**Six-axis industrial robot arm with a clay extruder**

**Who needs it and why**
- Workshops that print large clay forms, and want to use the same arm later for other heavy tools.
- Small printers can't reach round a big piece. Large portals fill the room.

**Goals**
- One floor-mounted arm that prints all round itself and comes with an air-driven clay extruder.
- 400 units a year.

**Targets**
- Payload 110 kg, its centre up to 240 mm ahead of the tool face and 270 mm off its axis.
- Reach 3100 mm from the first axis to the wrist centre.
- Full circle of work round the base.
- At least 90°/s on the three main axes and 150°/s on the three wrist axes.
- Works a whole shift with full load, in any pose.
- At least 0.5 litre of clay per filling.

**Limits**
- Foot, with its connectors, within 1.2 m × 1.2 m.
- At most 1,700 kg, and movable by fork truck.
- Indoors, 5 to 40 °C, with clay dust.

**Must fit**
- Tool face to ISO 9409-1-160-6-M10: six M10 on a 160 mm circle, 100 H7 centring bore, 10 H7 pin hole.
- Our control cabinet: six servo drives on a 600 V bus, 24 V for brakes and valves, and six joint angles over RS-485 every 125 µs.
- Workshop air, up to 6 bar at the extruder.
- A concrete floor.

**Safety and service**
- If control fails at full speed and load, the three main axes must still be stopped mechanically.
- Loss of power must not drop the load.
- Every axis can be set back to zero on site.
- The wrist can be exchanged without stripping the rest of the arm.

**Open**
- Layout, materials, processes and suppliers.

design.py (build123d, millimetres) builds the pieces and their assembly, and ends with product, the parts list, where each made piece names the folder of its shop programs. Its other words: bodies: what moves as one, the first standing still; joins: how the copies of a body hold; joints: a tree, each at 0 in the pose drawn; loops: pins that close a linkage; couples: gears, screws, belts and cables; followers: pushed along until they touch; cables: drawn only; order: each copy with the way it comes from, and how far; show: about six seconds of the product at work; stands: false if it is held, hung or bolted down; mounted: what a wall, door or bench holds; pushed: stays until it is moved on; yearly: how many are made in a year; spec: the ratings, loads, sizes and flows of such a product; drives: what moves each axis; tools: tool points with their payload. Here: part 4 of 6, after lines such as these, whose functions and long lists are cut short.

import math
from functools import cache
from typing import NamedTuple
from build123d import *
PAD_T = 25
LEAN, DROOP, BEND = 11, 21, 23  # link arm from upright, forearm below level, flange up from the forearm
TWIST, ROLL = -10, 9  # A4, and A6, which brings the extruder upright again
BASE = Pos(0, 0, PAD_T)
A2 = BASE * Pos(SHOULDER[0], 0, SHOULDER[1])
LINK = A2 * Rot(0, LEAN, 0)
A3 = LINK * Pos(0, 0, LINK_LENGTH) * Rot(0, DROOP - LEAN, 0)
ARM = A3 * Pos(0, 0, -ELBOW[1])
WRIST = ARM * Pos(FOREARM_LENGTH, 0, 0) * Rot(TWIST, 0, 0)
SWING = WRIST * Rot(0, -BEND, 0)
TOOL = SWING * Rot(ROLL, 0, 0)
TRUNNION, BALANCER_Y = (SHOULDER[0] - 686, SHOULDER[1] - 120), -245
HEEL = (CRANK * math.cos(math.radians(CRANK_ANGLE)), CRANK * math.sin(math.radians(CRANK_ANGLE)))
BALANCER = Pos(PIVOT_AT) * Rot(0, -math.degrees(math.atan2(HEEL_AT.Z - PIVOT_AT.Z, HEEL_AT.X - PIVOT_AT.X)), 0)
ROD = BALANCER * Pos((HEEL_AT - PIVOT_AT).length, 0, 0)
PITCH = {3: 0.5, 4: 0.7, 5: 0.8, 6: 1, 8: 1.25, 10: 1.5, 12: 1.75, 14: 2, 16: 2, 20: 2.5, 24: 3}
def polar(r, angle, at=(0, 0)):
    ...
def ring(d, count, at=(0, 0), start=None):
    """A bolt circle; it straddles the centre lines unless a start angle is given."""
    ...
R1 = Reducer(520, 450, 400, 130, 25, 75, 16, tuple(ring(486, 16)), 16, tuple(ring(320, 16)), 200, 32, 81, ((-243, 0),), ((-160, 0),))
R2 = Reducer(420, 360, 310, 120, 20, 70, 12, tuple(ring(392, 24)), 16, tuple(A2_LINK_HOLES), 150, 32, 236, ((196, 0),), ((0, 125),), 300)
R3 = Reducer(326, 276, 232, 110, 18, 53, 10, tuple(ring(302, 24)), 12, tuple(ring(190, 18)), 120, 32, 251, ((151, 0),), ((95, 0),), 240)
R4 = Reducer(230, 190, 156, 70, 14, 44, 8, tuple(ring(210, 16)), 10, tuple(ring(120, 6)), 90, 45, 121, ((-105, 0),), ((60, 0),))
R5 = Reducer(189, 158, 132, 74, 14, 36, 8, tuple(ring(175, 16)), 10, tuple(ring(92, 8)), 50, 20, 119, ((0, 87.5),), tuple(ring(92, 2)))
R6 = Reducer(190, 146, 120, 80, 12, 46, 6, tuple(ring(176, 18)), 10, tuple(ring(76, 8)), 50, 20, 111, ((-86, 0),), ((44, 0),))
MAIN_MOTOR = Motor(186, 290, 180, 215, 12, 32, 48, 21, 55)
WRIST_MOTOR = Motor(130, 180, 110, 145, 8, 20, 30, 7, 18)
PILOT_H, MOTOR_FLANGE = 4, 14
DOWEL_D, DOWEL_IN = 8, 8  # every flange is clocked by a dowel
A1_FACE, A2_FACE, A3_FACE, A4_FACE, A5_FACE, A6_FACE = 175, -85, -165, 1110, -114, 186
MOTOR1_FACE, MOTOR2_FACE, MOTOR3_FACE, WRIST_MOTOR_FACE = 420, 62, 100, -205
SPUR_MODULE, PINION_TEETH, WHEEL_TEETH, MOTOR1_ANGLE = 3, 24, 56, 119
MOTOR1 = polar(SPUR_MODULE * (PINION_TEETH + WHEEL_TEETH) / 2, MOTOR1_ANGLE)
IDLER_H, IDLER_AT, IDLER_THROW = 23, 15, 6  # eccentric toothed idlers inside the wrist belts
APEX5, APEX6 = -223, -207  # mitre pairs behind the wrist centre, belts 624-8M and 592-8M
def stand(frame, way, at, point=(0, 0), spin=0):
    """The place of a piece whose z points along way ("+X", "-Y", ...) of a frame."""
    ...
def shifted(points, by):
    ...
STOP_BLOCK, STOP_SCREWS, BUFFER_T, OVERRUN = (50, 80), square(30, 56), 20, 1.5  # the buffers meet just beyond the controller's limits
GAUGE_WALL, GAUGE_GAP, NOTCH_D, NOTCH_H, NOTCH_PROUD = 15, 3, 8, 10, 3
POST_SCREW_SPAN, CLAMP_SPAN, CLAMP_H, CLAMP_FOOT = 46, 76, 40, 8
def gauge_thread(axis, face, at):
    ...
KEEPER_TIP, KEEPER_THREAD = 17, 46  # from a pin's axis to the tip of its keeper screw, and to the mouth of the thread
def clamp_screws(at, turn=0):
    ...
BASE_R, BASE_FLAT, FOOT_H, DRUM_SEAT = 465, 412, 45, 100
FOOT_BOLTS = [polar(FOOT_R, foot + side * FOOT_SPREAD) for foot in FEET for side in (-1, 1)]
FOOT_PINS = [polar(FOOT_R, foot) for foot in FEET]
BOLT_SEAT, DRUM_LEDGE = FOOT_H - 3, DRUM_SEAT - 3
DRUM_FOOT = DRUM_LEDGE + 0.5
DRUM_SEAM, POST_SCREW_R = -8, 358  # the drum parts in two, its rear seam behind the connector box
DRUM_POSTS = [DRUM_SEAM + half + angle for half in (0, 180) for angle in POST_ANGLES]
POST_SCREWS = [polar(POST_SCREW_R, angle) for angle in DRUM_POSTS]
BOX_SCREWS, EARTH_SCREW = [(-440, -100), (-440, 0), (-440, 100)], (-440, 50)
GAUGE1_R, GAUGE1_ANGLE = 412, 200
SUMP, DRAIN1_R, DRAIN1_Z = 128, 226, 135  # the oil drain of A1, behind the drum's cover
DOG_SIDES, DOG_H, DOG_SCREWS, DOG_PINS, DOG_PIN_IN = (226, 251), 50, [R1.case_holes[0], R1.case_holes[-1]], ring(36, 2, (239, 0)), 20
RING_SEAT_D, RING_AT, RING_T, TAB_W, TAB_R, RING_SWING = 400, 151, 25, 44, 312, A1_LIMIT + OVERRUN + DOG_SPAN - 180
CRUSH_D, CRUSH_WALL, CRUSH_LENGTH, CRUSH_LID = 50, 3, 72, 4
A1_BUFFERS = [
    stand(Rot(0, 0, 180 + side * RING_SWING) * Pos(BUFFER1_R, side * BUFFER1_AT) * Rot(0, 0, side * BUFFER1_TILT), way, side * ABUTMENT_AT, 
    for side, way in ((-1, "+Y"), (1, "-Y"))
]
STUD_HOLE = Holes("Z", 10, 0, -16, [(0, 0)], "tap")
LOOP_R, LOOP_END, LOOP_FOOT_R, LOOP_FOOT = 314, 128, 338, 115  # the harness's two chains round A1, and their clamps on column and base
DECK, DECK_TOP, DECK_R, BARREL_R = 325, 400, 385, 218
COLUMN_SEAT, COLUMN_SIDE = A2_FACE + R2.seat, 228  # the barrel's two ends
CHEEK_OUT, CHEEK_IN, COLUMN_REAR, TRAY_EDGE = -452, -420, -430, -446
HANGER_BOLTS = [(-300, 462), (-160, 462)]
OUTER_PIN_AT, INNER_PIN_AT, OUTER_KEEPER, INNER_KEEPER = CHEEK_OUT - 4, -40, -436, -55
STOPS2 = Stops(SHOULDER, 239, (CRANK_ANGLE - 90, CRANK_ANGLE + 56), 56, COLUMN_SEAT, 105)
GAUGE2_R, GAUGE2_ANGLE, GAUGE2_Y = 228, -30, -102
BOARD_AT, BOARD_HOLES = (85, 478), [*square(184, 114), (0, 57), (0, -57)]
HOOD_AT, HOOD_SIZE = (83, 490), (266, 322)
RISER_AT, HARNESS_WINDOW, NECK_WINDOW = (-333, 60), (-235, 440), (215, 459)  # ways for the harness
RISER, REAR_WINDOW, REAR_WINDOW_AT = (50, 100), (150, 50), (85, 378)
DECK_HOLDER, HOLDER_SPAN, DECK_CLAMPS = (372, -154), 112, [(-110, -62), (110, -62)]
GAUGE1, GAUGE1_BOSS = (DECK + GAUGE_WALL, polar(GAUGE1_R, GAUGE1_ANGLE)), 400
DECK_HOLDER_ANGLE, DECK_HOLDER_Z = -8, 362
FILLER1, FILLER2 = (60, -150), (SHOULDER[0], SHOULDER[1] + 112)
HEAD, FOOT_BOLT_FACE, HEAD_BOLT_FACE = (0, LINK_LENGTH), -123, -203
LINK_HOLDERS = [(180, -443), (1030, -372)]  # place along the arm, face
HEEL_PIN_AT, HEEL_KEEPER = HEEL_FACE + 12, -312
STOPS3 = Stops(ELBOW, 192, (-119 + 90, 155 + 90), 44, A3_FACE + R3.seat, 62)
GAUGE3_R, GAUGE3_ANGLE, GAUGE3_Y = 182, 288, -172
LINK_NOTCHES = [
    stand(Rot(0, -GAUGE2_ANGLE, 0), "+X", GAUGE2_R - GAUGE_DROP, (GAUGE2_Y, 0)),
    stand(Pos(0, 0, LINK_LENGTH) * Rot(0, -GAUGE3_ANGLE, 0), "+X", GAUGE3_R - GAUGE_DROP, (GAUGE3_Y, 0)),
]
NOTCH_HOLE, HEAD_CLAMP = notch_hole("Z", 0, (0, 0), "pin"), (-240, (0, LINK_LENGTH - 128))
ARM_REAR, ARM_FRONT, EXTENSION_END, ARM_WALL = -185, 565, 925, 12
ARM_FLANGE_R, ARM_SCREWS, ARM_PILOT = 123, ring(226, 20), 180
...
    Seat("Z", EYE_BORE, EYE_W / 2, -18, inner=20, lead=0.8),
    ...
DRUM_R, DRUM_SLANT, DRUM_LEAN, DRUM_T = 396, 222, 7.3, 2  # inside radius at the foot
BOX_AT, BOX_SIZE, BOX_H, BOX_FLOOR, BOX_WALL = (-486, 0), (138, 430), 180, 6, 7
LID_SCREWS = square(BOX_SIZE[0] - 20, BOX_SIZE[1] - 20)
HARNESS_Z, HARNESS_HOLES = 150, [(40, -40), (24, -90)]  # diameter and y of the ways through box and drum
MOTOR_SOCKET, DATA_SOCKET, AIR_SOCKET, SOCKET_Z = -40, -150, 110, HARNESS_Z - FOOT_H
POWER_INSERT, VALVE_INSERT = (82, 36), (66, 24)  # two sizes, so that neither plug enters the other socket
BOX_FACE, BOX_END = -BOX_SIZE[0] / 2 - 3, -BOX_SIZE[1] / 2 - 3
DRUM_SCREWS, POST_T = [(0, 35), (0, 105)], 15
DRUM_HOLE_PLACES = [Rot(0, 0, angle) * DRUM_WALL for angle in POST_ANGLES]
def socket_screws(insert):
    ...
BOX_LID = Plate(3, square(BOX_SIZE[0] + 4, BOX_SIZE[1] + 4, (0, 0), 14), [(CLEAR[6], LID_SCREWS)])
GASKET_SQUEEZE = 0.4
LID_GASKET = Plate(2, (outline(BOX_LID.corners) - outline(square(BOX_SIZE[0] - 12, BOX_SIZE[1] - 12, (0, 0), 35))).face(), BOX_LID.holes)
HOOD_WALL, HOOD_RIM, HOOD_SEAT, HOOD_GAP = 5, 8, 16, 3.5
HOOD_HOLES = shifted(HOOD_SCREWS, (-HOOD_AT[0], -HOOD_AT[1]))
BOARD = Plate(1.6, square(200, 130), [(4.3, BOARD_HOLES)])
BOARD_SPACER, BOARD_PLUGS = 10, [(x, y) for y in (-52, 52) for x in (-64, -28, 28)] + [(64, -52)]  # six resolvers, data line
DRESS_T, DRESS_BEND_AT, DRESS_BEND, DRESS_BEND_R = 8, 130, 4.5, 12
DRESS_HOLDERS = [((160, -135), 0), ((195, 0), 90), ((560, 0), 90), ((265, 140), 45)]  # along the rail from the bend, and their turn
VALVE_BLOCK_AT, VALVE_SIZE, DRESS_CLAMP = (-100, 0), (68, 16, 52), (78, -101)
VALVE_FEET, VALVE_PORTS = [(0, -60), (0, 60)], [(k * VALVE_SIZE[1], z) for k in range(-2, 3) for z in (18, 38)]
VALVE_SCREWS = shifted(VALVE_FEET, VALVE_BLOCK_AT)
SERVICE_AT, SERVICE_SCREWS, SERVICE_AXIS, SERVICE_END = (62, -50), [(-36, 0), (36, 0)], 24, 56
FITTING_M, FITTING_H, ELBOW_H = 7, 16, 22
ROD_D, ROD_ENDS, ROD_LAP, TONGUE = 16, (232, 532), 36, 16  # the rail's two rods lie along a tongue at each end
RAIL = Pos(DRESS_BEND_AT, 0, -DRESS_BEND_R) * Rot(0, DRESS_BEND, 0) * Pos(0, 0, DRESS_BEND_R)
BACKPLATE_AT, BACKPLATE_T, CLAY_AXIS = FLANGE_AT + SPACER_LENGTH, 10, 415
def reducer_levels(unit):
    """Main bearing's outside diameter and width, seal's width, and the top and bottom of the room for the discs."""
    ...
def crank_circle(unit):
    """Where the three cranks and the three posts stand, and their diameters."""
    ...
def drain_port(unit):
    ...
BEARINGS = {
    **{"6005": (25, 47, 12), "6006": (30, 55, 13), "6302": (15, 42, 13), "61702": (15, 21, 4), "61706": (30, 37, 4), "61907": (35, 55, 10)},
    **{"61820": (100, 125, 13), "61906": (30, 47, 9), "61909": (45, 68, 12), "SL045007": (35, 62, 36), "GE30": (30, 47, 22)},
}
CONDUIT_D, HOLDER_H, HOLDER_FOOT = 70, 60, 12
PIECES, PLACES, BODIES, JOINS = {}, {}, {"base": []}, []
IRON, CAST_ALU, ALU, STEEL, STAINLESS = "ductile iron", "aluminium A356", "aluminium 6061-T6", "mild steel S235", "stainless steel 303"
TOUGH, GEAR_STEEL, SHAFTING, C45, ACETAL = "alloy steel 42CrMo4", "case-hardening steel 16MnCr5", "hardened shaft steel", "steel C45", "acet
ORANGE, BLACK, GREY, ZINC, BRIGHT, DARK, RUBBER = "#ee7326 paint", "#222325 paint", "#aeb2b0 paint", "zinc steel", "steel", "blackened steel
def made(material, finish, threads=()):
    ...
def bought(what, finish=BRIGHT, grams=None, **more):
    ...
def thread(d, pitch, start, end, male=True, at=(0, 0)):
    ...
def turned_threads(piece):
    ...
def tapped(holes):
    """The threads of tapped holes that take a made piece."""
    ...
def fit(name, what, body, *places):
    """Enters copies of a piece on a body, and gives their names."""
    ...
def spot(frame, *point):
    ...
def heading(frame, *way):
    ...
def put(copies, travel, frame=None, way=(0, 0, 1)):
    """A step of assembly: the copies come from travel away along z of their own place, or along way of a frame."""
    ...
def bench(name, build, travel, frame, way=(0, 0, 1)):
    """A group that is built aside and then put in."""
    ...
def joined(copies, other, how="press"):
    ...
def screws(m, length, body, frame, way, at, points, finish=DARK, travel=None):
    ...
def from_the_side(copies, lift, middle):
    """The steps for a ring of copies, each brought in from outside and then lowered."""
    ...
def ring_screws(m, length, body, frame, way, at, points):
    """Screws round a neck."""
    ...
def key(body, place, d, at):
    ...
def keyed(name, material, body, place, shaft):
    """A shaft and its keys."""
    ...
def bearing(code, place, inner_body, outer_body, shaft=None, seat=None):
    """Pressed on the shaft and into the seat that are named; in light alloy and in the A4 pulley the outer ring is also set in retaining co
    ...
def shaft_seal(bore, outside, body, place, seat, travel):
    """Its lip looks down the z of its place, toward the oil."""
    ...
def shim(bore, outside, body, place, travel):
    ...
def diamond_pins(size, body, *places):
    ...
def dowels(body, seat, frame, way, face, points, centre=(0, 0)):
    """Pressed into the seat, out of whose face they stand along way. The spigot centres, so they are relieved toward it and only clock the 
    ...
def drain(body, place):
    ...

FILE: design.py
def seal_ring(bore, cord, body, place, travel=25):
    return put(fit(f"O-ring {bore}x{cord}", bought(f"ORING {bore}x{cord}", RUBBER, material="rubber NBR"), body, place), -travel)


def plug(body, place):
    return put(fit("Screw plug", bought("screw plug DIN 908 M16x1.5 with seal", ORANGE, 25, threads=[thread(16, 1.5, 0, -11)]), body, place), 15)


def gauge(body, place):
    spring = bought("compression spring 0.5 x 6 x 20, stainless", "stainless steel", 1)
    clip = bought("DIN6799 3.2", DARK, flexible=True)
    cap = bought("protective screw cap M12x1", "black plastic", 2, material="PA6", threads=[thread(12, 1, 8, 24, False)])
    pin = fit("Gauge pin", made(STAINLESS, "stainless steel"), body, place)
    lower, upper = (put(joined(fit("Gauge clip", clip, body, place * Pos(0, 0, z)), *pin, "snap"), -10, way=(1, 0, 0)) for z in GAUGE_CLIPS)
    build = [
        {"put": pin},
        upper,
        put(fit("Gauge spring", spring, body, place), -36),
        put(fit("Gauge cartridge", made(STAINLESS, "stainless steel", turned_threads(GAUGE)), body, place), -40),
        lower,
        put(fit("Gauge cap", cap, body, place), 20),
    ]
    return bench(f"gauge {len(PLACES['Gauge pin'])}", build, 80, place)


def notch(body, seat, place, proud=NOTCH_PROUD):
    """Its groove lies along the x of its place."""
    return put(joined(fit("Zero notch", made(STAINLESS, "stainless steel"), body, place * Pos(0, 0, proud)), seat), 12)


def pin_pair(size, body, seat, first, second):
    """A round pin, and along x from it a diamond pin, which forgives an error in their distance."""
    return joined(fit(f"Pin {size}", bought(f"ISO2338 {size}"), body, first) + diamond_pins(size, body, second), seat)


def datum_pins(body, seat, place, holes):
    """Pressed into the housing; the bracket is a push fit on them."""
    return put(pin_pair("5x16", body, seat, *[stand(place, "+Y", holes.top - DOWEL_IN, at) for at in holes.points]), 12)


def gauge_post(axis, body, seat, frame, shape, face, r, angle):
    place = stand(stand(frame, "-Y", face, spin=angle), "+X", r - GAUGE_WALL)
    foot, hole, pins = shape.cuts
    return [
        datum_pins(body, seat, place, pins),
        put(fit(f"{axis} gauge post", made(STEEL, DARK, tapped(hole)), body, place), 20, way=(0, 1, 0)),
        screws(8, 25, body, place, "+Y", POST_FOOT, foot.points),
        *gauge(body, stand(place, "+Z", hole.top, *hole.points)),
    ]


def gauge_arm(axis, body, seat, frame, strap):
    place, (foot, hole, pins) = frame * Pos(0, 0, -GAUGE_WALL / 2), strap.plate().cuts
    return [
        datum_pins(body, seat, place, pins),
        put(fit(f"{axis} gauge arm", made(STEEL, DARK, tapped(hole)), body, place), 20, way=(0, 1, 0)),
        screws(5, 30, body, place, "+Y", foot.top, foot.points),
        *gauge(body, stand(place, "+Y", hole.top, *hole.points)),
    ]


def clamps(body, places, length=16):
    what = bought("hinged conduit clamp NW50 with strain relief", "black plastic", 70, material="PA6")
    return [step for place in places for step in (put(fit("Harness clamp", what, body, place), 15), screws(6, length, body, place, "+Z", CLAMP_FOOT, clamp_screws((0, 0))))]


def holder(body, place, length=25):
    what = bought("conduit holder NW70 with swivel insert", "black plastic", 260, material="PA6")
    return [put(fit("Conduit holder", what, body, place), 20), screws(8, length, body, place, "+Z", HOLDER_FOOT, ring(HOLDER_SPAN, 2, start=0))]


def nuts(m, body, frame, way, at, points):
    return put(fit(f"Nut M{m}", bought(f"ISO7040 M{m}", ZINC), body, *[stand(frame, way, at, p) for p in points]), 20)


def reducer(axis, unit, place, case_body, carrier_body, input_body, finish, spin=0, turned_by=0):
    """All parts of one reducer."""
    name = f"cycloidal reducer {unit.flange} mm, {unit.ratio}:1, with main bearings{', sealed and greased' if unit in (R4, R6) else ''}"
    what = bought(name, material=TOUGH)
    _, width, seal, top, bottom = reducer_levels(unit)
    output = place * Rot(0, 0, turned_by)
    threads = [] if unit is R4 else [thread(unit.out_m, PITCH[unit.out_m], 0, -1.8 * unit.out_m, False, p) for p in unit.out_holes]
    port = [{**thread(16, 1.5, 0, 0, False), "from": spot(drain_port(unit), 0, 0, 0), "to": spot(drain_port(unit), 0, 0, -14)}] if unit.drain else []
    return [
        *fit(f"{axis} reducer case", {**what, "finish": finish, "threads": port}, case_body, place),
        *fit(f"{axis} reducer bearing", what, case_body, place * Pos(0, 0, -2 - seal - width), place * Pos(0, 0, -unit.length)),
        *fit(f"{axis} reducer seal", bought(name, RUBBER, material="rubber NBR"), case_body, place * Pos(0, 0, -2 - seal)),
        *fit(f"{axis} reducer carrier", {**what, "threads": threads}, carrier_body, output),
        *fit(f"{axis} reducer disc", what, carrier_body, *[output * Pos(0, 0, z + 0.5) for z in (bottom, (top + bottom) / 2)]),
        *fit(f"{axis} reducer crank", what, carrier_body, *[output * Pos(*p) for p in crank_circle(unit)[0]]),
        *fit(f"{axis} reducer input", what, input_body, place * Rot(0, 0, spin)),
    ]


def motor(size, place, body, rotor_body, plugs=0, spin=0, rotor="rotor"):
    """The steps that fit a motor with its plugs turned by an angle: the unit, then its screws."""
    unit, power, brake, grams = {
        "Main": (MAIN_MOTOR, "5.5 kW", 42, (8500, 8500, 6000, 3200, 500)),
        "Shoulder": (MAIN_MOTOR, "5.5 kW", 60, (8500, 8500, 6000, 4500, 500)),  # holds A2 even when the counterbalance has lost its gas
        "Wrist": (WRIST_MOTOR, "2.2 kW", 14, (3000, 3000, 2000, 1300, 300)),
    }[size]
    name = f"AC servo motor 400 V {power}, {unit.rated} Nm at stall, 4500 rpm at most, with 24 V brake of {brake} Nm, shaft seal, resolver (4 V, 8 kHz, ratio 0.5) and thermistor"
    fixed = place * Rot(0, 0, plugs)
    parts = [
        *fit(f"{size} motor housing", bought(name, "#33363d paint", grams[0]), body, fixed),
        *fit(f"{size} motor stator", bought(name, "copper", grams[1]), body, fixed),
        *fit(f"{size} motor {rotor}", bought(name, BRIGHT, grams[2]), rotor_body, place * Rot(0, 0, spin)),
        *fit(f"{size} motor brake", bought(name, DARK, grams[3]), body, fixed),
        *fit(f"{size} motor resolver", bought(name, "aluminium", grams[4]), body, fixed),
    ]
    return put(parts, 320), screws(unit.m, {12: 35, 8: 30}[unit.m], body, place, "+Z", MOTOR_FLANGE, ring(unit.circle, 4))


def stop_buffer(name, d, body, *places):
    what = bought(f"polyurethane buffer {d} x {BUFFER_T}, 95 Shore A, with M10 stud", RUBBER, 2 * d, material="TPU", threads=[thread(10, 1.5, 0, -12)])
    return put(fit(name, what, body, *places), 15)


def crush_stop(place):
    """A tube with a plug tack-welded into each end; it is screwed on to a stud, and carries the buffer."""
    nose = place * Pos(0, 0, CRUSH_LENGTH + 2 * CRUSH_LID)
    tube = fit("Crush tube", made(STEEL, DARK), "base", place * Pos(0, 0, CRUSH_LID))
    plugs = [put(joined(fit("Crush plug", made(STEEL, DARK, turned_threads(CRUSH_PLUG)), "base", end), *tube, "weld"), -15) for end in (place, nose * Rot(180, 0, 0))]
    stud = fit("Set screw M10x25", bought("ISO4026 M10x25", DARK), "base", place * Pos(0, 0, 12))
    return [put(stud, 20), *bench(tube[0].lower(), [{"put": tube}, *plugs], 20, place), stop_buffer("A1 buffer", CRUSH_D, "base", nose)]


def stops(axis, body, seat, frame, pair):
    """Two stop blocks with their buffers. The dowel takes the blow's shear, the four screws its tipping."""
    build = []
    for at, turn in pair.blocks():
        place = stand(frame, "-Y", pair.face, at, turn)
        build += [
            put(joined(fit("Pin 16x30", bought("ISO2338 16x30"), body, place * Pos(0, 0, -15)), seat), 20),
            put(fit(f"{axis} stop block", made(C45, DARK), body, place), 20),
            screws(12, round(pair.height + 26, -1), body, place, "+Z", pair.height, STOP_SCREWS),
            stop_buffer("Stop buffer", 50, body, stand(place, "+Y", STOP_BLOCK[1] / 2, (0, pair.height - 25))),
        ]
    return build


LOWER_CLAMPS = [stand(BASE, "+Z", DRUM_SEAT, polar(LOOP_FOOT_R, angle), angle) for angle in (LOOP_FOOT, -LOOP_FOOT)]
UPPER_CLAMPS = [stand(BASE, "-Z", DECK, polar(LOOP_R, angle), -angle) for angle in (LOOP_END, -LOOP_END)]
DECK_CLAMP_PLACES = [stand(BASE, "+Z", DECK_TOP, at, -90) for at in DECK_CLAMPS]
HEAD_CLAMP_PLACE = stand(LINK, "-Y", *HEAD_CLAMP)


def turntable_steps():
    """Base, A1 reducer and column are bolted together on a stand, from below, and then set on the floor pads."""
    wheel = stand(BASE, "+Z", A1_BACK, spin=MOTOR1_ANGLE)
    dog = stand(BASE, "+Z", A1_FACE + R1.collar - DOG_H)
    turntable = [
        {"put": reducer("A1", R1, stand(BASE, "-Z", A1_FACE), "column", "base", "A1 input", DARK, -MOTOR1_ANGLE)},
        *bench("A1 input shaft", [*keyed("A1 input shaft", TOUGH, "A1 input", wheel, A1_SHAFT), put(joined(fit("A1 wheel", made(GEAR_STEEL, BRIGHT), "A1 input", wheel * Pos(0, 0, WHEEL_AT)), "A1 input shaft-1"), 40)], 60, wheel),
        dowels("column", "A1 reducer case-1", BASE, "+Z", A1_FACE + R1.seat, R1.case_pins),
        put(fit("Column", made(IRON, ORANGE, tapped(gauge_thread("Z", *GAUGE1))), "column", BASE), 150),
        screws(16, 80, "column", BASE, "-Z", A1_FACE + R1.collar, R1.case_holes[1:-1]),
        put(joined(fit("Pin 16x40", bought("hardened dowel pin ISO 8734, 16 x 40"), "column", *[dog * Pos(*at, DOG_H - DOG_PIN_IN) for at in DOG_PINS]), "A1 reducer case-1"), -25),
        put(fit("Stop dog", made(C45, DARK), "column", dog), -20),
        screws(16, 130, "column", dog, "-Z", 0, DOG_SCREWS),
        *clamps("column", UPPER_CLAMPS),
    ]
    joined(["A1 input shaft-1"], "A1 reducer input-1", "glue")
    upright = stand(BASE * Rot(0, 0, GAUGE1_ANGLE), "+X", GAUGE1_R - GAUGE_WALL / 2, (0, DRUM_LEDGE))
    studs = [{**tapped(STUD_HOLE)[0], "from": spot(at, 0, 0, STUD_HOLE.top), "to": spot(at, 0, 0, STUD_HOLE.floor)} for at in A1_BUFFERS]
    pedestal = [
        {"put": fit("Base", made(IRON, ORANGE, studs), "base", BASE)},
        *[put(fit("Drum post", made(STEEL, ZINC), "base", stand(BASE * Pos(0, 0, DRUM_SEAT) * Rot(0, 0, angle), "-Y", POST_T / 2)), 20, BASE) for angle in DRUM_POSTS],
        screws(8, 25, "base", BASE, "+Z", DRUM_SEAT + POST_FOOT, POST_SCREWS),
        *clamps("base", LOWER_CLAMPS),
        *drum_steps("Drum half", 180),
        datum_pins("base", "Base-1", upright, NOTCH_POST.cuts[2]),
        *bench("notch post", [{"put": fit("Notch post", made(STEEL, DARK), "base", upright)}, notch("base", "Notch post-1", stand(upright, "+Y", NOTCH_POST_H, (0, GAUGE_WALL / 2), 90))], 20, BASE),
        screws(8, 25, "base", upright, "+Y", POST_FOOT, NOTCH_POST.cuts[0].points),
        drain("base", stand(BASE, "+X", DRAIN1_R, (0, DRAIN1_Z))),
        *[step for at in A1_BUFFERS for step in crush_stop(BASE * at)],
        put(fit("Drag ring", made("wear steel 450 HB", DARK), "drag ring", stand(BASE, "+Z", RING_AT, spin=180)), 60),
        dowels("base", "Base-1", BASE, "+Z", A1_FACE, R1.out_pins),
        *bench("turntable", turntable, 200, BASE),
        screws(16, 55, "base", BASE, "-Z", A1_FACE - 30, R1.out_holes),
    ]
    return bench("pedestal", pedestal, 100, BASE)


def drum_steps(name, turn):
    place = BASE * Pos(0, 0, DRUM_FOOT) * Rot(0, 0, DRUM_SEAM + turn)
    half = put(fit(name, made(STEEL, "#303236 paint"), "base", place), 420, way=(0, 1, 0))
    return [half, *[screws(6, 12, "base", place * wall, "+X", DRUM_T, DRUM_SCREWS) for wall in DRUM_HOLE_PLACES]]


def rubber(name, what, body, place, seat):
    return joined(fit(name, bought(what, RUBBER, material="rubber EPDM"), body, place), seat)


def base_steps():
    corners = [Rot(0, 0, 90 * k) for k in range(4)]
    anchor = bought("anchor bolt M16 with nut and washer, above the floor", ZINC, 120)
    box, heads = BASE * Pos(*BOX_AT, FOOT_H), BASE * Pos(0, 0, BOLT_SEAT + 4)
    power, valves = stand(box, "-X", BOX_FACE, (MOTOR_SOCKET, SOCKET_Z)), stand(box, "-Y", BOX_END, (0, 90), 90)
    data = bought("round bulkhead socket M23, 12 pins, keyed", "nickel", 70, threads=[thread(20, 1.5, 0, -10)])
    air = bought("bulkhead union for 8 mm air hose", "brass", 60, threads=[thread(20, 1.5, 0, -10)])
    lid = BOX_H + LID_GASKET.thickness - GASKET_SQUEEZE
    return [
        {"put": fit("Floor pad", made(STEEL, ZINC), "base", *corners)},
        put(fit("Anchor", anchor, "base", *[corner * Pos(*at, PAD_T) for corner in corners for at in ANCHORS]), 50),
        put([joined(fit("Pin 20x60", bought("ISO2338 20x60"), "base", Pos(*FOOT_PINS[k])), f"Floor pad-{k + 1}")[0] for k in (0, 2)], 40),
        *turntable_steps(),
        *from_the_side(fit("Washer M24", bought("ISO7089 M24", ZINC), "base", *[BASE * Pos(*at, BOLT_SEAT) for at in FOOT_BOLTS]), 10, BASE * Pos(0, 0, BOLT_SEAT)),
        *from_the_side(fit("Bolt M24x70", bought("ISO4017 M24x70", ZINC), "base", *[heads * Pos(*at) for at in FOOT_BOLTS]), 75, heads),
        *drum_steps("Drum cover", 0),
        put(fit("Connector box", made(CAST_ALU, BLACK), "base", box), -100, way=(1, 0, 0)),
        screws(8, 20, "base", BASE, "+Z", FOOT_H + BOX_FLOOR, BOX_SCREWS),
        put(fit("Earth lug", bought("angled ring terminal M8, 10 mm2", "copper"), "base", BASE * Pos(*EARTH_SCREW, FOOT_H + BOX_FLOOR)), 20),
        screws(8, 20, "base", BASE, "+Z", FOOT_H + BOX_FLOOR + 1, [EARTH_SCREW]),
        *[put(rubber(f"Duct grommet {d}", f"long rubber grommet for a {d} mm hole", "base", stand(box, "+X", 61.5, (y, SOCKET_Z)), "Connector box-1"), -60) for d, y in HARNESS_HOLES],
        put(fit("Power socket", bought("heavy-duty bulkhead socket, 32 pins and earth, 690 V 40 A, keyed", "aluminium", 280), "base", power), 20),
        screws(5, 12, "base", power, "+Z", 5, socket_screws(POWER_INSERT)),
        put(fit("Valve socket", bought("narrow bulkhead socket, 16 pins and earth, for 24 V, keyed", "aluminium", 160), "base", valves), 20),
        screws(5, 12, "base", valves, "+Z", 5, socket_screws(VALVE_INSERT)),
        put(fit("Data socket", data, "base", stand(box, "-X", BOX_FACE, (DATA_SOCKET, SOCKET_Z))), 20),
        put(fit("Air union", air, "base", stand(box, "-X", BOX_FACE, (AIR_SOCKET, SOCKET_Z))), 20),
        put(fit("Lid gasket", made("rubber", RUBBER), "base", box * Pos(0, 0, BOX_H)), 20),
        put(fit("Connector box lid", made("aluminium 5052-H32", BLACK), "base", box * Pos(0, 0, lid)), 20),
        screws(6, 16, "base", box, "+Z", lid + BOX_LID.thickness, LID_SCREWS),
    ]


MOTOR_PLACES = [
    stand(BASE, "+Z", MOTOR1_FACE, MOTOR1),
    stand(A2, "+Y", MOTOR2_FACE),
    stand(A3, "+Y", MOTOR3_FACE),
    *[stand(ARM, "-X", WRIST_MOTOR_FACE, at) for at in WRIST_MOTORS],
]
PLUG_TURNS = (180, 180, 90, 0, 0, 0)
DECK_HOLDER_PLACE = stand(BASE, "+Z", DECK_HOLDER_Z, DECK_HOLDER, DECK_HOLDER_ANGLE)
LINK_HOLDER_PLACES = [stand(LINK, "-Y", face, (0, z)) for z, face in LINK_HOLDERS]
BOARD_PLACE = stand(BASE, "-X", COLUMN_REAR - BOARD_SPACER, BOARD_AT)
WINDOW_PLACE = stand(BASE, "-X", COLUMN_REAR + 16, REAR_WINDOW_AT)


def spacers(m, length, points):
    what = bought(f"hexagon spacer M{m} x {length}, male and female", ZINC, threads=[thread(m, PITCH[m], 0, -8), thread(m, PITCH[m], length, length - 2 * m, False)])
    return put(fit(f"Spacer M{m}x{length}", what, "column", *[stand(BASE, "-X", COLUMN_REAR, p) for p in points]), 12)


def column_steps():
    mesh = MOTOR1_ANGLE + 180 / PINION_TEETH
    unit, unit_screws = motor("Main", MOTOR_PLACES[0], "column", "A1 rotor", PLUG_TURNS[0], mesh)
    pinion = bench("A1 pinion", keyed("A1 pinion", GEAR_STEEL, "A1 rotor", stand(BASE, "+Z", A1_BACK, MOTOR1, mesh), A1_PINION), -60, BASE)
    joined(["A1 pinion-1"], "Main motor rotor-1", "glue")
    hood = stand(BASE, "-X", COLUMN_REAR - HOOD_GAP, HOOD_AT)
    return [
        put(rubber("Riser grommet", "split cable entry grommet 50 x 100, two ways", "column", stand(BASE, "+Z", DECK + 2, RISER_AT), "Column-1"), 100),
        put(rubber("Window grommet", "split cable entry grommet 150 x 50, seven ways", "column", WINDOW_PLACE, "Column-1"), 60),
        *bench("motor 1", [unit, *pinion], 450, BASE),
        unit_screws,
        plug("column", stand(BASE, "+Z", DECK_TOP, FILLER1)),
        *gauge("column", stand(BASE, "+Z", *GAUGE1)),
        *clamps("column", DECK_CLAMP_PLACES),
        spacers(4, BOARD_SPACER, shifted(BOARD_HOLES, BOARD_AT)),
        put(fit("Resolver board", made("FR4", "green plastic"), "column", BOARD_PLACE), 30),
        screws(4, 8, "column", BOARD_PLACE, "+Z", BOARD.thickness, BOARD_HOLES),
        put(fit("Hood gasket", made("foam", RUBBER), "column", hood * Pos(0, 0, -HOOD_GAP)), 70),
        put(fit("Resolver hood", made(CAST_ALU, GREY), "column", hood), 70),
        screws(6, 30, "column", hood, "+Z", HOOD_SEAT, HOOD_HOLES),
        dowels("column", "Column-1", A2, "-Y", COLUMN_SEAT, R2.case_pins),
        put(reducer("A2", R2, stand(A2, "-Y", A2_FACE), "column", "link arm", "A2 rotor", "#4a4744 paint", turned_by=-LEAN), 80),
        screws(12, 70, "column", A2, "-Y", A2_FACE + R2.collar, R2.case_holes),
        drain("column", stand(A2, "-Y", A2_FACE) * drain_port(R2)),
        *stops("A2", "column", "Column-1", BASE, STOPS2),
        *holder("column", DECK_HOLDER_PLACE),
    ]


def coaxial_motor(number, body, frame, back):
    """Motor 2 or 3 goes on over its input shaft."""
    rotor = f"A{number} rotor"
    shaft = put(fit(f"A{number} input shaft", made(TOUGH, BRIGHT), rotor, stand(frame, "+Y", back)), 260)
    return [shaft, *motor("Shoulder" if number == 2 else "Main", MOTOR_PLACES[number - 1], body, rotor, PLUG_TURNS[number - 1], rotor="rotor splined")]


def link_steps():
    link = [{"put": fit("Link arm", made(IRON, ORANGE), "link arm", LINK)}, *[notch("link arm", "Link arm-1", LINK * at) for at in LINK_NOTCHES]]
    return [
        *bench("link arm", [*link, dowels("link arm", "Link arm-1", LINK, "+Y", A2_FACE, R2.out_pins)], -500, LINK, (0, 1, 0)),
        screws(16, 65, "link arm", LINK, "-Y", FOOT_BOLT_FACE, R2.out_holes, ORANGE, 380),
        plug("column", stand(BASE, "+Y", MOTOR2_FACE, FILLER2)),
        *coaxial_motor(2, "column", A2, A2_BACK),
        *[step for place in LINK_HOLDER_PLACES for step in holder("link arm", place)],
        *clamps("link arm", [HEAD_CLAMP_PLACE]),
        *gauge_post("A2", "column", "Column-1", A2, A2_POST, COLUMN_SEAT, GAUGE2_R, GAUGE2_ANGLE),
    ]


def keeper(body, place):
    what = bought("dog-point set screw ISO 4028, M10 x 25", DARK, threads=[thread(10, PITCH[10], 0, -20)])
    return put(fit("Keeper screw", what, body, place * Pos(0, 0, KEEPER_TIP + 25)), 80)


def oil_fitting(name, what, place):
    """Screwed into a port of the head, over a bonded seal."""
    m = what["threads"][0]["d"]
    seal = bought(f"bonded seal M{m}, steel ring with NBR lip, 400 bar", ZINC)
    return [put(fit(f"Bonded seal M{m}", seal, "balancer", place), 10), put(fit(name, what, "balancer", place * Pos(0, 0, BONDED_T)), 20)]

def balancer_steps():
    body, cup = "balancer", "polyurethane U-cup {} seal {} with back-up ring, 400 bar"
    along, face = stand(ROD, "+X", 0), stand(BALANCER, "+X", HEAD_FACE)
    gland, eye = stand(BALANCER, "+X", GLAND_AT), stand(ROD, "-Y", 0)
    rod = [
        {"put": fit("Piston rod", made(TOUGH, "chrome", turned_threads(PISTON_ROD)), "rod", along)},
        seal_ring(20, 3, "rod", along * Pos(0, 0, sum(ROD_GROOVE[1:]) / 2), 60),
        put(fit("Balancer piston", made("phosphor bronze", "bronze"), "rod", along * Pos(0, 0, PISTON_AT)), -70),
        nuts(24, "rod", ROD, "-X", PISTON_BACK, [(0, 0)]),
        put(joined(fit("Piston seal", bought(cup.format("piston", "63 x 53 x 7"), "blue rubber", material="TPU"), "rod", stand(ROD, "-X", PISTON_AT + PISTON_SEAL[1] + 7)), "Balancer piston-1"), 40),
    ]
    # Oil is pumped in to 90 bar with the link arm upright. Level, it stands at 141 bar, or 185 bar after a fast stroke (213 when hot).
    vessel = bought("diaphragm accumulator 0.75 l, 250 bar, nitrogen at 80 bar", BLACK, 2900, threads=[thread(18, 1.5, 0, -14)])
    dial = bought("pressure gauge 50 mm, 0 to 400 bar", "stainless steel", 120, threads=[thread(12, 1.5, 0, -10)])
    filler = bought("filling coupling M12x1.5 with check valve and cap, 630 bar", ZINC, 60, threads=[thread(12, 1.5, 0, -10)])
    # Overfilled, the gallery blows down through a bursting disc at the accumulators' rating
    relief = bought("bursting disc plug M16x1.5 with seal, reverse-buckling, 250 bar, 8 mm bore", ZINC, 40, threads=[thread(16, 1.5, 0, -11)])
    sealed_gland = [
        {"put": joined(fit("Rod gland", made("phosphor bronze", "bronze"), body, gland), "Balancer head-1")},
        put(fit("Rod seal", bought(cup.format("rod", "32 x 40 x 6"), "blue rubber", material="TPU"), body, gland * Pos(0, 0, ROD_SEAL[2] - 6)), -25),
        seal_ring(49, 2, body, gland * Pos(0, 0, 3), -30),
    ]
    unit = [
        {"put": fit("Balancer head", made(IRON, BLACK, tapped(TIE_ROD_HOLES)), body, BALANCER)},
        *bench("gland", sealed_gland, -80, gland),
        *bench("rod", rod, -200, along),
        put(joined(fit("Rod boot", bought("rod wiper boot 32 x 44 with band clamp", RUBBER, 30, material="rubber NBR"), body, gland * Pos(0, 0, 16)), "Rod gland-1", "clamp"), 120),
        put(fit("Rod eye", made(TOUGH, DARK, tapped(EYE_CUTS[-1])), "rod", eye), 50, along),
        put(joined(fit("Lock pin", bought("spring pin ISO 8752, 4 x 40", DARK), "rod", eye * Pos(LOCK_PIN_AT, 0, -20)), "Rod eye-1"), 50),
        *bench("cylinder", [{"put": fit("Balancer cylinder", made(C45, BRIGHT), body, face)}, seal_ring(67, 2, body, face * Pos(0, 0, 5.5) * Rot(180, 0, 0))], -300, face),
        screws(8, 25, body, face, "-Z", -14, CYLINDER_SCREWS),
        *[step for at in ACCUMULATORS for step in oil_fitting("Accumulator", vessel, stand(BALANCER, "-X", HEAD_FACE, at))],
        plug(body, stand(BALANCER, "+Z", GALLERY_ENDS[1], (GALLERY_AT, 0))),
        put(fit("Bursting disc", relief, body, stand(BALANCER, "-Z", -GALLERY_ENDS[-1], (GALLERY_AT, 0))), 15),
        *oil_fitting("Pressure gauge", dial, stand(BALANCER, "+X", HEAD_NOSE - 9, GAUGE_PORT)),
        *oil_fitting("Filling coupling", filler, stand(BALANCER, "+X", HEAD_NOSE - 9, FILL_PORT)),
        put(bearing("SL045007", eye * Pos(0, 0, -18), "link arm", "rod", seat="Rod eye-1"), 50),  # the heel pin slides through it
        put(fit("Grease nipple", bought("grease nipple DIN 71412 A M6", ZINC, 3, threads=[thread(6, 1, 0, -5.5)]), "rod", stand(eye, "+Y", EYE_R)), 10),
        put(fit("Front shell", made(STEEL, BLACK), body, stand(BALANCER, "+X", BAND_W / 2)), -320),
        put(fit("Trunnion band", made(IRON, BLACK), body, BALANCER), -40, face),
        *[
            put(bearing("GE30", stand(BALANCER, way, y), "column", body, f"{side} trunnion pin-1", "Trunnion band-1"), -40)
            for side, way, y in (("Outer", "+Y", -BAND_SIDE), ("Inner", "-Y", BAND_SIDE))
        ],
        put(fit("Rear shell", made(STEEL, BLACK), body, stand(BALANCER, "+X", END_PLATE_AT)), -40),
        put(fit("Tie rod", made(C45, DARK, turned_threads(TIE_ROD)), body, *[stand(BALANCER, "+X", 0, at) for at in TIE_RODS]), -40),
        put(fit("Balancer end plate", made(CAST_ALU, BLACK), body, BALANCER), -60, face),
        nuts(12, body, BALANCER, "-X", END_PLATE_AT - END_T, TIE_RODS),
        put(fit("Balancer end cap", made(STEEL, BLACK), body, stand(BALANCER, "+X", TAIL_END - END_CAP.thickness)), -20),
        screws(8, 16, body, BALANCER, "-X", TAIL_END - END_CAP.thickness, END_CAP_SCREWS),
    ]
    build = [
        *bench("counterbalance", unit, -700, face),
        put(fit("Outer trunnion pin", made(TOUGH, DARK), "column", stand(BASE, "-Y", OUTER_PIN_AT, TRUNNION)), 80),
        put(fit("Set screw M12x12", bought("ISO4026 M12x12", DARK), "column", stand(BASE, "-Y", OUTER_PIN_AT - 4, TRUNNION)), 20),  # keeps the puller's thread clean
        put(fit("Inner trunnion pin", made(TOUGH, DARK), "column", stand(BASE, "+Y", INNER_PIN_AT, TRUNNION)), 350),
        *[keeper("column", stand(BASE, "+Z", TRUNNION[1], (TRUNNION[0], y))) for y in (OUTER_KEEPER, INNER_KEEPER)],
        put(fit("Heel pin", made(TOUGH, DARK), "link arm", stand(LINK, "-Y", HEEL_PIN_AT, HEEL)), 200),
        keeper("link arm", stand(LINK, "-Z", HEEL[1], (HEEL[0], HEEL_KEEPER))),
    ]
    for side, way, face in ((-1, "-Y", CHEEK_OUT - 4), (1, "+Y", COLUMN_SIDE + 4)):
        outer = face + side * HANGER_T
        hanger = fit("Pocket hanger", made(STEEL, ZINC), "column", stand(BASE, "-Y", max(face, outer)))
        tube = fit("Fork pocket", made(STEEL, ZINC), "column", BASE * Pos(0, outer + side * POCKET_SIZE[0] / 2, POCKET_Z))
        weldment = [{"put": hanger}, put(joined(tube, hanger[0], "weld"), side * 30, way=(0, 1, 0))]  # MAG fillets
        build += [*bench(f"fork pocket {way}", weldment, side * 50, BASE, (0, 1, 0)), screws(16, 35, "column", BASE, way, outer, HANGER_BOLTS)]
    return build


def forearm_steps():
    body = "forearm"
    seal = bought("radial shaft seal 40 x 52 x 7", RUBBER, 12, material="rubber FKM")
    arm = [
        {"put": fit("Forearm housing", made(CAST_ALU, ORANGE), body, ARM)},
        put(joined(fit("A3 shaft seal", seal, body, stand(A3, "+Y", -51)), "Forearm housing-1"), -80),
        dowels(body, "Forearm housing-1", A3, "-Y", A3_FACE + R3.seat, R3.case_pins),
        put(reducer("A3", R3, stand(A3, "-Y", A3_FACE), body, "link arm", "A3 rotor", ORANGE, turned_by=DROOP - LEAN), 80),
        screws(10, 55, body, A3, "-Y", A3_FACE + R3.collar, R3.case_holes, ORANGE),
        drain(body, stand(A3, "-Y", A3_FACE) * drain_port(R3)),
        *gauge_post("A3", body, "Forearm housing-1", A3, A3_POST, STOPS3.face, GAUGE3_R, GAUGE3_ANGLE),
        *stops("A3", body, "Forearm housing-1", ARM, STOPS3),
        put(joined(fit("Shaft steady", made(ALU, "aluminium"), body, stand(ARM, "+X", STEADY_AT)), "Forearm housing-1", "glue"), 40),
        seal_ring(67, 2, body, stand(ARM, "+X", STEADY_AT + STEADY_T / 2), 30),
        dowels(body, "Forearm housing-1", ARM, "+X", ARM_FRONT, ARM_PINS),
        put(fit("Arm extension", made(CAST_ALU, ORANGE), body, ARM), 30, way=(1, 0, 0)),
        *ring_screws(10, 35, body, ARM, "+X", ARM_FRONT + 15, ARM_SCREWS),
        dowels(body, "Arm extension-1", ARM, "+X", EXTENSION_END, DRIVE_PINS),
        put(fit("Drive housing", made(CAST_ALU, ORANGE), body, ARM), 30, way=(1, 0, 0)),
        screws(10, 40, body, ARM, "+X", EXTENSION_END + 20, DRIVE_SCREWS),
        plug(body, stand(ARM, "+Z", *FILLER3)),
    ]
    return [
        dowels("link arm", "Link arm-1", LINK, "+Y", A3_FACE, R3.out_pins, HEAD),
        *bench("forearm", arm, 60, ARM, (0, 1, 0)),
        screws(12, 55, "link arm", LINK, "-Y", HEAD_BOLT_FACE, shifted(R3.out_holes, HEAD), ORANGE),
        *coaxial_motor(3, body, A3, A3_BACK),
    ]


def mitre(name, hand, bore, body, place, shaft):
    """Its thrust bears on its hub; turned the other way it pulls with 160 N at most, which the fits hold."""
    what = bought(f"ground spiral mitre gear, module {MITRE_MODULE}, {MITRE_TEETH} teeth, {hand} hand, of a matched pair, 60 HRC, keyed bore {bore} P7", material=GEAR_STEEL)
    return joined(fit(name, what, body, place), shaft)


def pinion_cartridge(place, body, housing, spin=0, gear=("Mitre pinion", "right"), longer=0):
    """A mitre gear on its shaft, in two bearings with a spacer and a seal between them, put in along the z of its apex."""
    names = ("Long pinion shaft", "Long spacer", "Long cartridge") if longer else ("Pinion shaft", "Bearing spacer", "Bearing cartridge")
    spun, end = place * Rot(0, 0, spin), CARTRIDGE_END + longer
    shaft = fit(names[0], made(TOUGH, BRIGHT), body, spun)
    sleeve = fit(names[2], made(C45, BRIGHT), housing, place)
    build = [
        {"put": shaft},
        key(body, spun, INNER_D, MITRE_KEY),
        put(mitre(*gear, INNER_D, body, spun, *shaft), -30),
        shim(25, 35, body, place * Pos(0, 0, CARTRIDGE_NOSE - SHIM_T), 90 + longer),
        put(bearing("6005", place * Pos(0, 0, CARTRIDGE_NOSE), body, housing, *shaft, *sleeve), 90 + longer),
        put(joined(fit(names[1], made(C45, BRIGHT), body, place), *shaft, "glue"), 80 + longer),
        put(sleeve, 90 + longer),
        shaft_seal(30, 42, housing, place * Pos(0, 0, end - 20), *sleeve, 60),
        put(bearing("6005", place * Pos(0, 0, end - 12), body, housing, *shaft, *sleeve), 50),
        key(body, spun, *pulley_key(longer)),
    ]
    group, into_mesh = bench(f"{body} cartridge", build, 130, place)
    into_mesh.update(lead=MITRE_LEAD if gear[1] == "right" else -MITRE_LEAD, at=list(place.position))
    return [group, into_mesh, screws(5, 25, housing, place, "+Z", end - 7, CARTRIDGE_SCREWS)]


def pulley(body, place):
    """A small pulley, its inner flange bonded on with epoxy."""
    wheel = fit("Small pulley", made(C45, DARK), body, place)
    flange = fit("Pulley flange", made(STEEL, ZINC), body, place * Pos(0, 0, -PULLEY_FLANGE.thickness))
    return bench(f"{body} pulley", [{"put": wheel}, put(joined(flange, wheel[0], "glue"), -10)], 40, place)


def pulley_washer(body, place, name="Pulley washer"):
    """Clamps the pulley. In the wrist it goes on after the belt, and guides it."""
    return [
        put(fit(name, made(STEEL, ZINC), body, place * Pos(0, 0, PULLEY_W)), 10),
        screws(6, 16, body, place, "+Z", PULLEY_W + PULLEY_WASHER.thickness, [(0, 0)]),
    ]


def belt_step(length, body, place, travel=30):
    what = bought(f"toothed belt HTD {length}-8M-{BELT_W}", RUBBER, round(length / 9), material="rubber CR")
    return put(fit(f"Belt {length}", what, body, place * Pos(0, 0, (PULLEY_W - BELT_W) / 2)), travel)


def tensioner(way, face, apex):
    place = stand(WRIST, way, face, (apex / 2, 0)) * Pos(0, IDLER_AT, 0)
    what = bought(f"toothed idler HTD {SMALL_TEETH}-8M-{BELT_W} on ball bearings, with eccentric hub", "aluminium", 190)
    return [put(fit("Tension roller", what, "wrist", place), 30), screws(6, 35, "wrist", place, "+Z", IDLER_H, [(IDLER_THROW, 0)])]


def meshing(place, mate):
    """The turn about its z that puts a mitre gear's tooth into a gap of its mate."""
    towards, pitch = [(a.inverse() * b * Pos(0, 0, 1)).position for a, b in ((place, mate), (mate, place))], 360 / MITRE_TEETH
    return round(sum(math.degrees(math.atan2(p.Y, p.X)) for p in towards) - pitch / 2, 3) % pitch


SHAFT_LINE = stand(ARM, "+X", 0)
SPINDLES = {"A5 cross shaft": stand(WRIST, "-Y", 0, (APEX5, 0)), "A5 input": stand(WRIST, "-Y", 0), "A6 cross shaft": stand(WRIST, "+Y", 0, (APEX6, 0)), "A6 pivot shaft": stand(SWING, "+Y", 0)}
GEAR5, GEAR6 = Pos(0, 0, GEAR5_AT) * Rot(180, 0, 0), Pos(0, 0, GEAR6_AT)
INNER_SPIN, A6_SPIN = meshing(SHAFT_LINE * GEAR6, SPINDLES["A6 cross shaft"]), meshing(stand(SWING, "+X", 0), SPINDLES["A6 pivot shaft"])
INNER_LINE, MIDDLE_LINE = SHAFT_LINE * Rot(0, 0, INNER_SPIN), SHAFT_LINE * Rot(0, 0, -meshing(SHAFT_LINE * GEAR5, SPINDLES["A5 cross shaft"]))


def snap_rings(body, line, shaft, copy):
    """The steps for a shaft's snap rings, each spread and brought in from the front."""
    what = bought(f"snap ring WR {shaft.d}, flat spring wire", DARK)
    return [put(joined(fit(f"Snap ring {shaft.d}", what, body, line * Pos(0, 0, z)), copy, "snap"), shaft.end - z + 5) for z in shaft.rings]


def steadied(name, body, line, shaft, code, steady, tube):
    """A long shaft that is built up on the bench, each bearing a push fit between two snap rings. A single first ring is its rear bearing's."""
    copy = fit(f"{name} shaft", made(SHAFTING, BRIGHT), body, line)
    rings, single = snap_rings(body, line, shaft, *copy), len(shaft.rings) % 2
    build = [{"put": copy}, *rings[:single]]
    for rear, front, z in zip(rings[single::2], rings[single + 1 :: 2], shaft.rings[single + 1 :: 2]):
        place = line * Pos(0, 0, z - BEARINGS[code][2])
        cup = fit(f"{name} steady", made(C45, BRIGHT), tube.lower(), place)
        seals = [seal_ring(round(root - 0.1, 1), 1.5, tube.lower(), place * Pos(0, 0, (start + end) / 2)) for root, start, end in steady.grooves]
        joined([seal["put"][0] for seal in seals], f"{tube}-1")
        unit = [{"put": cup}, *seals, put(bearing(code, place, body, tube.lower(), seat=cup[0]), 10)]
        build += [rear, *bench(cup[0].lower(), unit, shaft.end - z + 25, line), front]
    return build


def long_shaft_steps():
    body, line = "outer shaft", SHAFT_LINE
    tube = fit("Outer shaft", made(SHAFTING, BRIGHT), body, line)
    first, rear, front = snap_rings(body, line, OUTER_SHAFT, *tube)
    outer = [{"put": tube}, first, rear, put(bearing("61909", line * Pos(0, 0, OUTER_BEARING), body, "forearm", *tube, "O-ring 67x2-2"), 600), front, key(body, line, *OUTER_SHAFT.keys[1])]
    middle = [
        *steadied("Middle", "middle shaft", MIDDLE_LINE, MIDDLE_SHAFT, "61706", MIDDLE_STEADY, "Outer shaft"),
        key("middle shaft", MIDDLE_LINE, *MIDDLE_SHAFT.keys[1]),
        put(joined(fit("A5 spline sleeve", made(TOUGH, BRIGHT), "middle shaft", MIDDLE_LINE), "Middle shaft-1", "glue"), 30),
    ]
    inner = [
        *steadied("Inner", "A6 rotor", INNER_LINE, INNER_SHAFT, "61702", INNER_STEADY, "Middle shaft"),
        put(joined(fit("A6 spline sleeve", made(TOUGH, BRIGHT), "A6 rotor", INNER_LINE), "Inner shaft-1", "glue"), 30),
        put(joined(fit("Pin 4x20", bought("ISO2338 4x20"), "A6 rotor", stand(INNER_LINE, "+X", -10, (0, SLEEVE_PIN_AT))), "Inner shaft-1"), 25),
    ]
    return [*bench(body, outer, 1300, line), *bench("middle shaft", middle, 1400, line), *bench("inner shaft", inner, 1400, line)]


def quill_steps():
    """The wrist's two input shafts. The bearing behind each gear locates its shaft; the other one floats."""
    body, five, six = "wrist", "middle shaft", "A6 rotor"
    gear5, gear6 = MIDDLE_LINE * GEAR5, INNER_LINE * GEAR6
    quill = fit("Bearing quill", made(ALU, "aluminium"), body, stand(WRIST, "+X", WRIST_REAR))
    hollow, solid = fit("A5 gear shaft", made(TOUGH, BRIGHT), five, MIDDLE_LINE), fit("A6 gear shaft", made(C45, BRIGHT), six, INNER_LINE)
    rear, front, toe = snap_rings(six, INNER_LINE, A6_GEAR_SHAFT, *solid)
    build = [
        {"put": quill},
        *bench("A5 gear shaft", [{"put": hollow}, put(bearing("61907", MIDDLE_LINE * Pos(0, 0, QUILL_BEARINGS[0]), five, body, *hollow), -45)], -160, SHAFT_LINE),
        shaft_seal(35, 47, body, gear5 * Pos(0, 0, MITRE_BACK + 14), *quill, -50),
        put(bearing("6006", gear5 * Pos(0, 0, MITRE_BACK), five, body, *hollow, *quill), -50),
        shim(30, 42, five, gear5 * Pos(0, 0, MITRE_HUB), -40),
        key(five, MIDDLE_LINE, *A5_GEAR_SHAFT.keys[0]),
        put(mitre("A5 mitre gear", "left", MIDDLE_D, five, gear5, *hollow), -40),
        *bench("A6 gear shaft", [{"put": solid}, rear, put(bearing("61702", INNER_LINE * Pos(0, 0, PILOT_BEARING), six, five), 230), front], -260, SHAFT_LINE),
        shaft_seal(15, 24, five, gear5 * Pos(0, 0, MITRE_FRONT), *hollow, -130),
        toe,
        key(six, INNER_LINE, *A6_GEAR_SHAFT.keys[0]),
        put(mitre("A6 mitre gear", "left", INNER_D, six, gear6, *solid), 50),
        shim(15, 21, six, gear6 * Pos(0, 0, MITRE_HUB), 20),
        put(bearing("6302", gear6 * Pos(0, 0, MITRE_BACK), six, body, *solid, "Wrist body-1"), 20),
    ]
    return bench("quill", build, -300, SHAFT_LINE)


def wrist_steps():
    """The wrist is a unit with the A4 reducer. With its gauge arm and one ring of screws out, it draws off the long shafts."""
    body, near, quill = "wrist", SPINDLES["A5 input"], quill_steps()
    swing = [
        {"put": fit("Swing housing", made(CAST_ALU, ORANGE), "swing", SWING)},
        *pinion_cartridge(stand(SWING, "+X", 0), "A6 input", "swing", A6_SPIN, ("A6 mitre gear", "left")),
        dowels("swing", "Swing housing-1", SWING, "+X", A6_FACE - R6.seat, R6.case_pins),
        put(reducer("A6", R6, stand(SWING, "+X", A6_FACE), "swing", "flange", "A6 input", ORANGE, A6_SPIN, ROLL), 60),
        screws(6, 45, "swing", SWING, "+X", A6_FACE - R6.collar, R6.case_holes),
        dowels("swing", "Swing housing-1", SWING, "-Y", A5_FACE + R5.seat, R5.case_pins),
        put(reducer("A5", R5, stand(SWING, "-Y", A5_FACE), "swing", body, "A5 input", DARK, -BEND, -BEND), 90),
        screws(8, 35, "swing", SWING, "-Y", A5_FACE + R5.collar, R5.case_holes),
        notch("swing", "Swing housing-1", stand(SWING, "+Y", *NOTCH5, 30)),
        plug("swing", stand(SWING, "+Z", *FILLER6)),
    ]
    a5_shaft = [
        {"put": fit("A5 input shaft", made(TOUGH, BRIGHT), "A5 input", near)},
        put(bearing("6005", near * Pos(0, 0, A5_BEARING_AT), "A5 input", body, "A5 input shaft-1", "Wrist body-1"), 50),
        *[key("A5 input", near, *seat) for seat in A5_SHAFT.keys],
    ]
    pulleys = {name: place * Pos(0, 0, CARTRIDGE_END + PULLEY_BOSS + A5_ROOM * name.startswith("A5")) for name, place in SPINDLES.items()}
    wrist = [
        {"put": fit("Wrist body", made(CAST_ALU, ORANGE, tapped(gauge_thread("Y", *GAUGE5))), body, WRIST)},
        *quill,
        *pinion_cartridge(SPINDLES["A5 cross shaft"], "A5 cross shaft", body, longer=A5_ROOM),
        *pinion_cartridge(SPINDLES["A6 cross shaft"], "A6 cross shaft", body),
        *[put(fit("Wrist buffer", bought("rubber buffer 25 x 8 with M6 stud", RUBBER, 12, material="rubber NR", threads=[thread(6, 1, 0, -8)]), body, WRIST * at), 12) for at in WRIST_BUFFERS],
        *bench("swing housing", swing, 250, WRIST, (1, 0, 0)),
        put(pin_pair("8x28", body, "Wrist body-1", *[stand(WRIST, "+Y", A5_FACE + DOWEL_IN - 28, at, 90) for at in R5.out_pins]), -40),
        screws(10, 25, body, WRIST, "-Y", NEAR_FACE + 11, R5.out_holes),
        *pinion_cartridge(SPINDLES["A6 pivot shaft"], "A6 pivot shaft", "swing"),
        put(bearing("61820", stand(WRIST, "+Y", CARTRIDGE_END - 13), "swing", body, "Bearing cartridge-3", "Wrist body-1"), 60),
        shaft_seal(30, 42, body, near * Pos(0, 0, 0.5 - A5_FACE), "Wrist body-1", 40),
        *bench("A5 input shaft", a5_shaft, 80, near),
        *[step for spindle, place in pulleys.items() for step in pulley(spindle, place)],
        belt_step(624, body, pulleys["A5 cross shaft"]),
        belt_step(592, body, pulleys["A6 cross shaft"]),
        *[step for spindle, place in pulleys.items() for step in pulley_washer(spindle, place)],
        *tensioner("-Y", NEAR_FACE, APEX5),
        *tensioner("+Y", FORK_OUT, APEX6),
        *gauge(body, stand(WRIST, "+Y", *GAUGE5)),
        notch(body, "Wrist body-1", stand(WRIST, "+Y", *NOTCH4)),
        plug(body, stand(WRIST, "-Z", *FILLER5)),
        dowels(body, "Wrist body-1", WRIST, "-X", WRIST_REAR, R4.out_pins),
        put(reducer("A4", R4, stand(ARM, "+X", A4_FACE), "forearm", body, "outer shaft", ORANGE, turned_by=TWIST), -100),
        screws(10, 90, body, WRIST, "-X", WRIST_REAR - R4.length, R4.out_holes),
    ]
    build = [dowels("forearm", "Drive housing-1", ARM, "+X", A4_FACE - R4.seat, R4.case_pins)]
    build += [*bench("wrist", wrist, 100, SHAFT_LINE), *ring_screws(8, 45, "forearm", ARM, "+X", A4_FACE - R4.collar, R4.case_holes)]
    build += gauge_arm("A4", "forearm", "Drive housing-1", ARM, STRAP4)
    covers = {"Wrist cover": stand(WRIST, "-Y", NEAR_FACE), "Far wrist cover": stand(WRIST, "+Y", FORK_OUT)}
    for name, place in covers.items():
        build += [put(fit(name, made(CAST_ALU, ORANGE), body, place), 50), plug(body, place * Pos(*COVER_PLUG, PLUG_SEAT))]
    build.append(screws(6, 35, body, covers["Wrist cover"], "+Z", NEAR_SEAT, NEAR_SCREWS, ORANGE))
    for length, points in ((25, [p for p in COVER_SCREWS if p not in THIN_CHEEK_SCREWS]), (20, THIN_CHEEK_SCREWS)):
        build.append(screws(6, length, body, covers["Far wrist cover"], "+Z", COVER_SEAT, points, ORANGE))
    return build


def rear_key(body, place, shaft):
    """A key that is brought in through the forearm's open rear."""
    step = key(body, place, *shaft.keys[0])
    return {"put": step["put"], "path": [heading(place, 10, 0, 0), heading(place, 0, 0, -150)]}


def large_pulley(name, body, place, shaft, d):
    key_top = d / 2 + KEYS[d][1] - KEYS[d][2]
    return [
        put(joined(fit(name, made(C45, DARK), body, place), shaft), -140),
        put(fit("Set screw M4x6", bought("ISO4026 M4x6", DARK), body, stand(place, "+X", key_top + 6, set_screw_hole(d).points[0])), 22),
    ]


def wrist_motor_steps():
    """Each belt is hung on its large pulley. Held open through the hatch, it takes its motor's pulley; the motor is then slid outward until the belt is taut."""
    body = "forearm"
    nut = bought("slot nut M8, 18 x 20 x 10, with spring ball", ZINC, threads=[thread(8, PITCH[8], 0, 10, False)])
    plate = [
        {"put": fit("Motor plate", made(ALU, ORANGE), body, stand(ARM, "+X", WRIST_MOTOR_FACE))},
        put(fit("Slot nut", nut, body, *[stand(ARM, "+X", WRIST_MOTOR_FACE + SLOT_FLOOR, p) for at in WRIST_MOTORS[:2] for p in ring(WRIST_MOTOR.circle, 4, at)]), 20),
    ]
    build = [
        put(bearing("61909", SHAFT_LINE * Pos(0, 0, WEB[0]), "outer shaft", body, "Outer shaft-1", "Forearm housing-1"), -160),
        rear_key("outer shaft", SHAFT_LINE, OUTER_SHAFT),
        *large_pulley("A4 pulley", "outer shaft", SHAFT_LINE * Pos(0, 0, BELT4_AT), "Outer shaft-1", OUTER_D),
        belt_step(480, body, stand(ARM, "+X", BELT4_AT, spin=90), -120),
        put(bearing("61906", SHAFT_LINE * Pos(0, 0, BELT4_AT - 7), "middle shaft", "outer shaft", "Middle shaft-1", "A4 pulley-1"), -100),
        rear_key("middle shaft", MIDDLE_LINE, MIDDLE_SHAFT),
        *large_pulley("A5 pulley", "middle shaft", MIDDLE_LINE * Pos(0, 0, BELT5_AT), "Middle shaft-1", MIDDLE_D),
        belt_step(480, body, stand(ARM, "+X", BELT5_AT, spin=-90), -120),
        rear_key("A6 rotor", INNER_LINE, INNER_SHAFT),
        *bench("motor plate", plate, -130, SHAFT_LINE),
        screws(8, 35, body, ARM, "-X", WRIST_MOTOR_FACE, PLATE_SCREWS),
    ]
    for k, (axis, stub, belt_at) in enumerate((("A4", A4_STUB, BELT4_AT), ("A5", A5_STUB, BELT5_AT))):
        rotor, place, wheel = f"{axis} rotor", stand(ARM, "+X", ROTOR_FACE, WRIST_MOTORS[k]), stand(ARM, "+X", belt_at, WRIST_MOTORS[k])
        unit, unit_screws = motor("Wrist", MOTOR_PLACES[3 + k], body, rotor)
        plugged_in = bench(f"{axis} stub shaft", keyed(f"{axis} stub shaft", TOUGH, rotor, place, stub), 40, place)
        joined([f"{axis} stub shaft-1"], f"Wrist motor rotor-{k + 1}", "glue")
        build += [*bench(f"motor {k + 4}", [unit, *plugged_in, *pulley(rotor, wheel), *pulley_washer(rotor, wheel, "Hub washer")], -130, place), unit_screws]
    return [
        *build,
        *motor("Wrist", MOTOR_PLACES[5], body, "A6 rotor", spin=-INNER_SPIN, rotor=f"rotor bore {INNER_D}"),
        put(fit("Belt hatch", made("aluminium 5052-H32", ORANGE), body, stand(ARM, "-Y", MOTOR3_FACE + BELT_HATCH.thickness)), -20),
        screws(6, 16, body, ARM, "+Y", MOTOR3_FACE + BELT_HATCH.thickness, HATCH_SCREWS),
    ]


DRESS = ARM * Pos(0, 0, DRESS_Z)
RAIL_HOLDERS = [stand(DRESS * RAIL, *(("+Z", DRESS_T) if k else ("-Z", 0)), at, turn) for k, (at, turn) in enumerate(DRESS_HOLDERS)]
DRESS_CLAMP_PLACE = stand(DRESS * RAIL, "-Z", 0, DRESS_CLAMP)
VALVE_BLOCK = DRESS * Pos(*VALVE_BLOCK_AT, DRESS_T)
SERVICE_UNIT = DRESS * RAIL * Pos(*SERVICE_AT, DRESS_T)
VALVE_MOUTHS = [stand(Location(), "+X", VALVE_SIZE[0] / 2, at) for at in VALVE_PORTS]
SERVICE_OUT, SERVICE_IN = (stand(Location(), way, at, (0, SERVICE_AXIS)) for way, at in (("-X", -SERVICE_END), ("+X", SERVICE_END)))


def air_ports(mouths):
    return [{**thread(FITTING_M, 1, 0, 0, False), "from": spot(at, 0, 0, 0), "to": spot(at, 0, 0, -8)} for at in mouths]

def dress_steps():
    body, rail, stem = "forearm", DRESS * RAIL, [thread(FITTING_M, 1, 0, -5)]
    service, feet = "air service unit for 8 mm hose: ball valve and regulator, 10 bar", [thread(6, PITCH[6], 0, 12, False, at) for at in SERVICE_SCREWS]
    deck, head = fit("Dress plate", made(STEEL, ZINC), body, DRESS), fit("Rail head", made(STEEL, ZINC), body, rail)
    rods = fit("Rail rod", made(STEEL, ZINC), body, *[stand(rail, "+X", 0, (side * (TONGUE + ROD_D / 2), DRESS_T / 2)) for side in (-1, 1)])
    unit = [
        *fit("Service unit", bought(service, "nickel", 290, threads=feet + air_ports([SERVICE_OUT, SERVICE_IN])), body, SERVICE_UNIT),
        *joined(fit("Regulator knob", bought(service, "black plastic", 20), body, stand(SERVICE_UNIT, "-Y", -20, (SERVICE_SCREWS[0][0], SERVICE_AXIS))), "Service unit-1"),
        *fit("Valve handle", bought(service, "black plastic", 10), body, SERVICE_UNIT * Pos(*SERVICE_SCREWS[1], 52)),
    ]
    straight = bought("push-in fitting M7 for 6 mm hose", "nickel", 6, threads=stem)
    plate = [
        {"put": deck},
        put(joined(joined(rods, *deck, "weld"), *head, "weld"), 30, rail),  # MAG flare-bevel seams, above and below
        put(head, 30),
        put(fit("Valve block", bought("valve manifold with five 5/2 valves, 24 V 1 W each", "aluminium", 1100, threads=air_ports(VALVE_MOUTHS)), body, VALVE_BLOCK), 20),
        screws(6, 16, body, DRESS, "+Z", DRESS_T + 8, VALVE_SCREWS),
        put(fit("Push-in fitting", straight, body, *[VALVE_BLOCK * at for at in VALVE_MOUTHS]), 10),
        *clamps(body, [DRESS_CLAMP_PLACE], 25),
        nuts(6, body, DRESS_CLAMP_PLACE, "-Z", -DRESS_T, clamp_screws((0, 0))),
        put(unit, 20),
        screws(6, 16, body, SERVICE_UNIT, "-Z", -DRESS_T, SERVICE_SCREWS),
        put(fit("Push-in fitting", straight, body, SERVICE_UNIT * SERVICE_OUT), 10),
        put(fit("Elbow fitting", bought("swivel push-in elbow M7 for 8 mm hose", "nickel", 14, threads=stem), body, SERVICE_UNIT * SERVICE_IN), 10),
    ]
    for place in RAIL_HOLDERS:
        plate += [*holder(body, place, 30), nuts(8, body, place, "-Z", -DRESS_T, ring(HOLDER_SPAN, 2, start=0))]
    return [*bench("dress plate", plate, 200, DRESS), screws(8, 20, body, DRESS, "+Z", DRESS_T, DRESS_SCREWS)]


CLAY_LINE = TOOL * Pos(CLAY_AXIS, 0, 0)
